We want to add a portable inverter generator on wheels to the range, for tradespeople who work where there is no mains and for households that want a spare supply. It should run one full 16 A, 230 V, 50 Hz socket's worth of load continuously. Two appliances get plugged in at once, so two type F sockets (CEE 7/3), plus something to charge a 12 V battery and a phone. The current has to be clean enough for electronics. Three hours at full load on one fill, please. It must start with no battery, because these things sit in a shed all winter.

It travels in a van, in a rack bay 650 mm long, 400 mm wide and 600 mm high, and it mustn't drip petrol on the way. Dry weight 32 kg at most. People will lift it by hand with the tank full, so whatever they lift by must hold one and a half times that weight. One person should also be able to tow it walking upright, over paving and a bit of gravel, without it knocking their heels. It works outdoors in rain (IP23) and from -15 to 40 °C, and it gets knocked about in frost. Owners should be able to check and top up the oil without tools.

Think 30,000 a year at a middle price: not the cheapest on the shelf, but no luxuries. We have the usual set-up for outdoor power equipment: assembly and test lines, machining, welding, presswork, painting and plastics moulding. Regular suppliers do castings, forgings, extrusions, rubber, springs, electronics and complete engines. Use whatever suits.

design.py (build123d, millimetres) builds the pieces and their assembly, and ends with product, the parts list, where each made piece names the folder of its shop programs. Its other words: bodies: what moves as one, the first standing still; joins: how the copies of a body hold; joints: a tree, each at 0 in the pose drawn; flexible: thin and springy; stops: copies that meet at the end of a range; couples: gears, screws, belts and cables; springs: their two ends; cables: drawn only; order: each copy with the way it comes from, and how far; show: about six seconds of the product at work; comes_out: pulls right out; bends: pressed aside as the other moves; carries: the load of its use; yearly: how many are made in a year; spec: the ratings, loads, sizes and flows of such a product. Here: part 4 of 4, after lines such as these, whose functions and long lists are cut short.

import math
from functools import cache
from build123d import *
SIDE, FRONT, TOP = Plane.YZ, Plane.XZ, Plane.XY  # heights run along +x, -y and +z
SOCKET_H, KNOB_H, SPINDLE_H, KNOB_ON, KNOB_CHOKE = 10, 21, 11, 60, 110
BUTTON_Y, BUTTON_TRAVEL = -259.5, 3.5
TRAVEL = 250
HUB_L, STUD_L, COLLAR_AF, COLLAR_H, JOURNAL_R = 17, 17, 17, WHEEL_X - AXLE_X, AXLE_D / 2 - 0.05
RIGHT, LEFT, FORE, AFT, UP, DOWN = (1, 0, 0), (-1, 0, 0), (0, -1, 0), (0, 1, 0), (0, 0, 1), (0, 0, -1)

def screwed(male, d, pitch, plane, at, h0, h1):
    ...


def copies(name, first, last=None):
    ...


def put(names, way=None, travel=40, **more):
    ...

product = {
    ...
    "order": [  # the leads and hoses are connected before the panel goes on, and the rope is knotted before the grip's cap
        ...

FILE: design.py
        {"group": "service", "steps": [put("Service panel-1"), put(copies("Hatch insert", 1, 2), LEFT)]},
        put("@service", LEFT), put(copies("Machine screw", 5, 8), LEFT, 50), put("Oil hatch-1", LEFT), put(copies("Thumb screw", 1, 2), LEFT),
        *(step for k, way in ((1, RIGHT), (2, LEFT)) for step in (  # each tyre is moulded onto its wheel
            {"group": f"wheel {k}", "steps": [put(f"Wheel-{k}"), put(f"Tyre-{k}", way)]}, put(f"@wheel {k}", way), put(f"Circlip-{k}", way), put(f"Hub cap-{k}", way))),
    ],

    "show": [
        {"move": {"vent": 90, "knob": KNOB_CHOKE}, "seconds": 0.8},
        {"move": {"starter": 400, "crank": 382}, "seconds": 0.7},
        {"move": {"starter": 0, "crank": 1440}, "seconds": 0.7},
        {"move": {"knob": KNOB_ON, "left lid": 105, "right lid": 105, "crank": 3600}, "light": True, "seconds": 1.3},
        {"move": {"knob": 0, "left lid": 0, "right lid": 0, "catch": BUTTON_TRAVEL}, "light": False, "seconds": 1},
        {"move": {"handle": TRAVEL}, "seconds": 1.5},
    ],
    "carries": [{"on": ["Handle sleeve-1"], "newtons": 330, "way": UP}],
    "spec": {"size": [340, 575, 540], "grams": 28500, "volts": 230, "watts": 3800, "ip": 23,
             "hot": {"Engine-1": 120, "Stator-1": 110, "Rotor-1": 80, "Muffler-1": 350},  # the engine's is its crankcase and cowl; inside the cowl the head reaches 200
             "loads": [{"on": "Grip bottom-1", "newtons": 150, "way": UP}]},
}
product["pieces"]["Axle"]["threads"] = [screwed(True, 10, 1.5, TOP, (0, 0), -2, -STUD_L)]
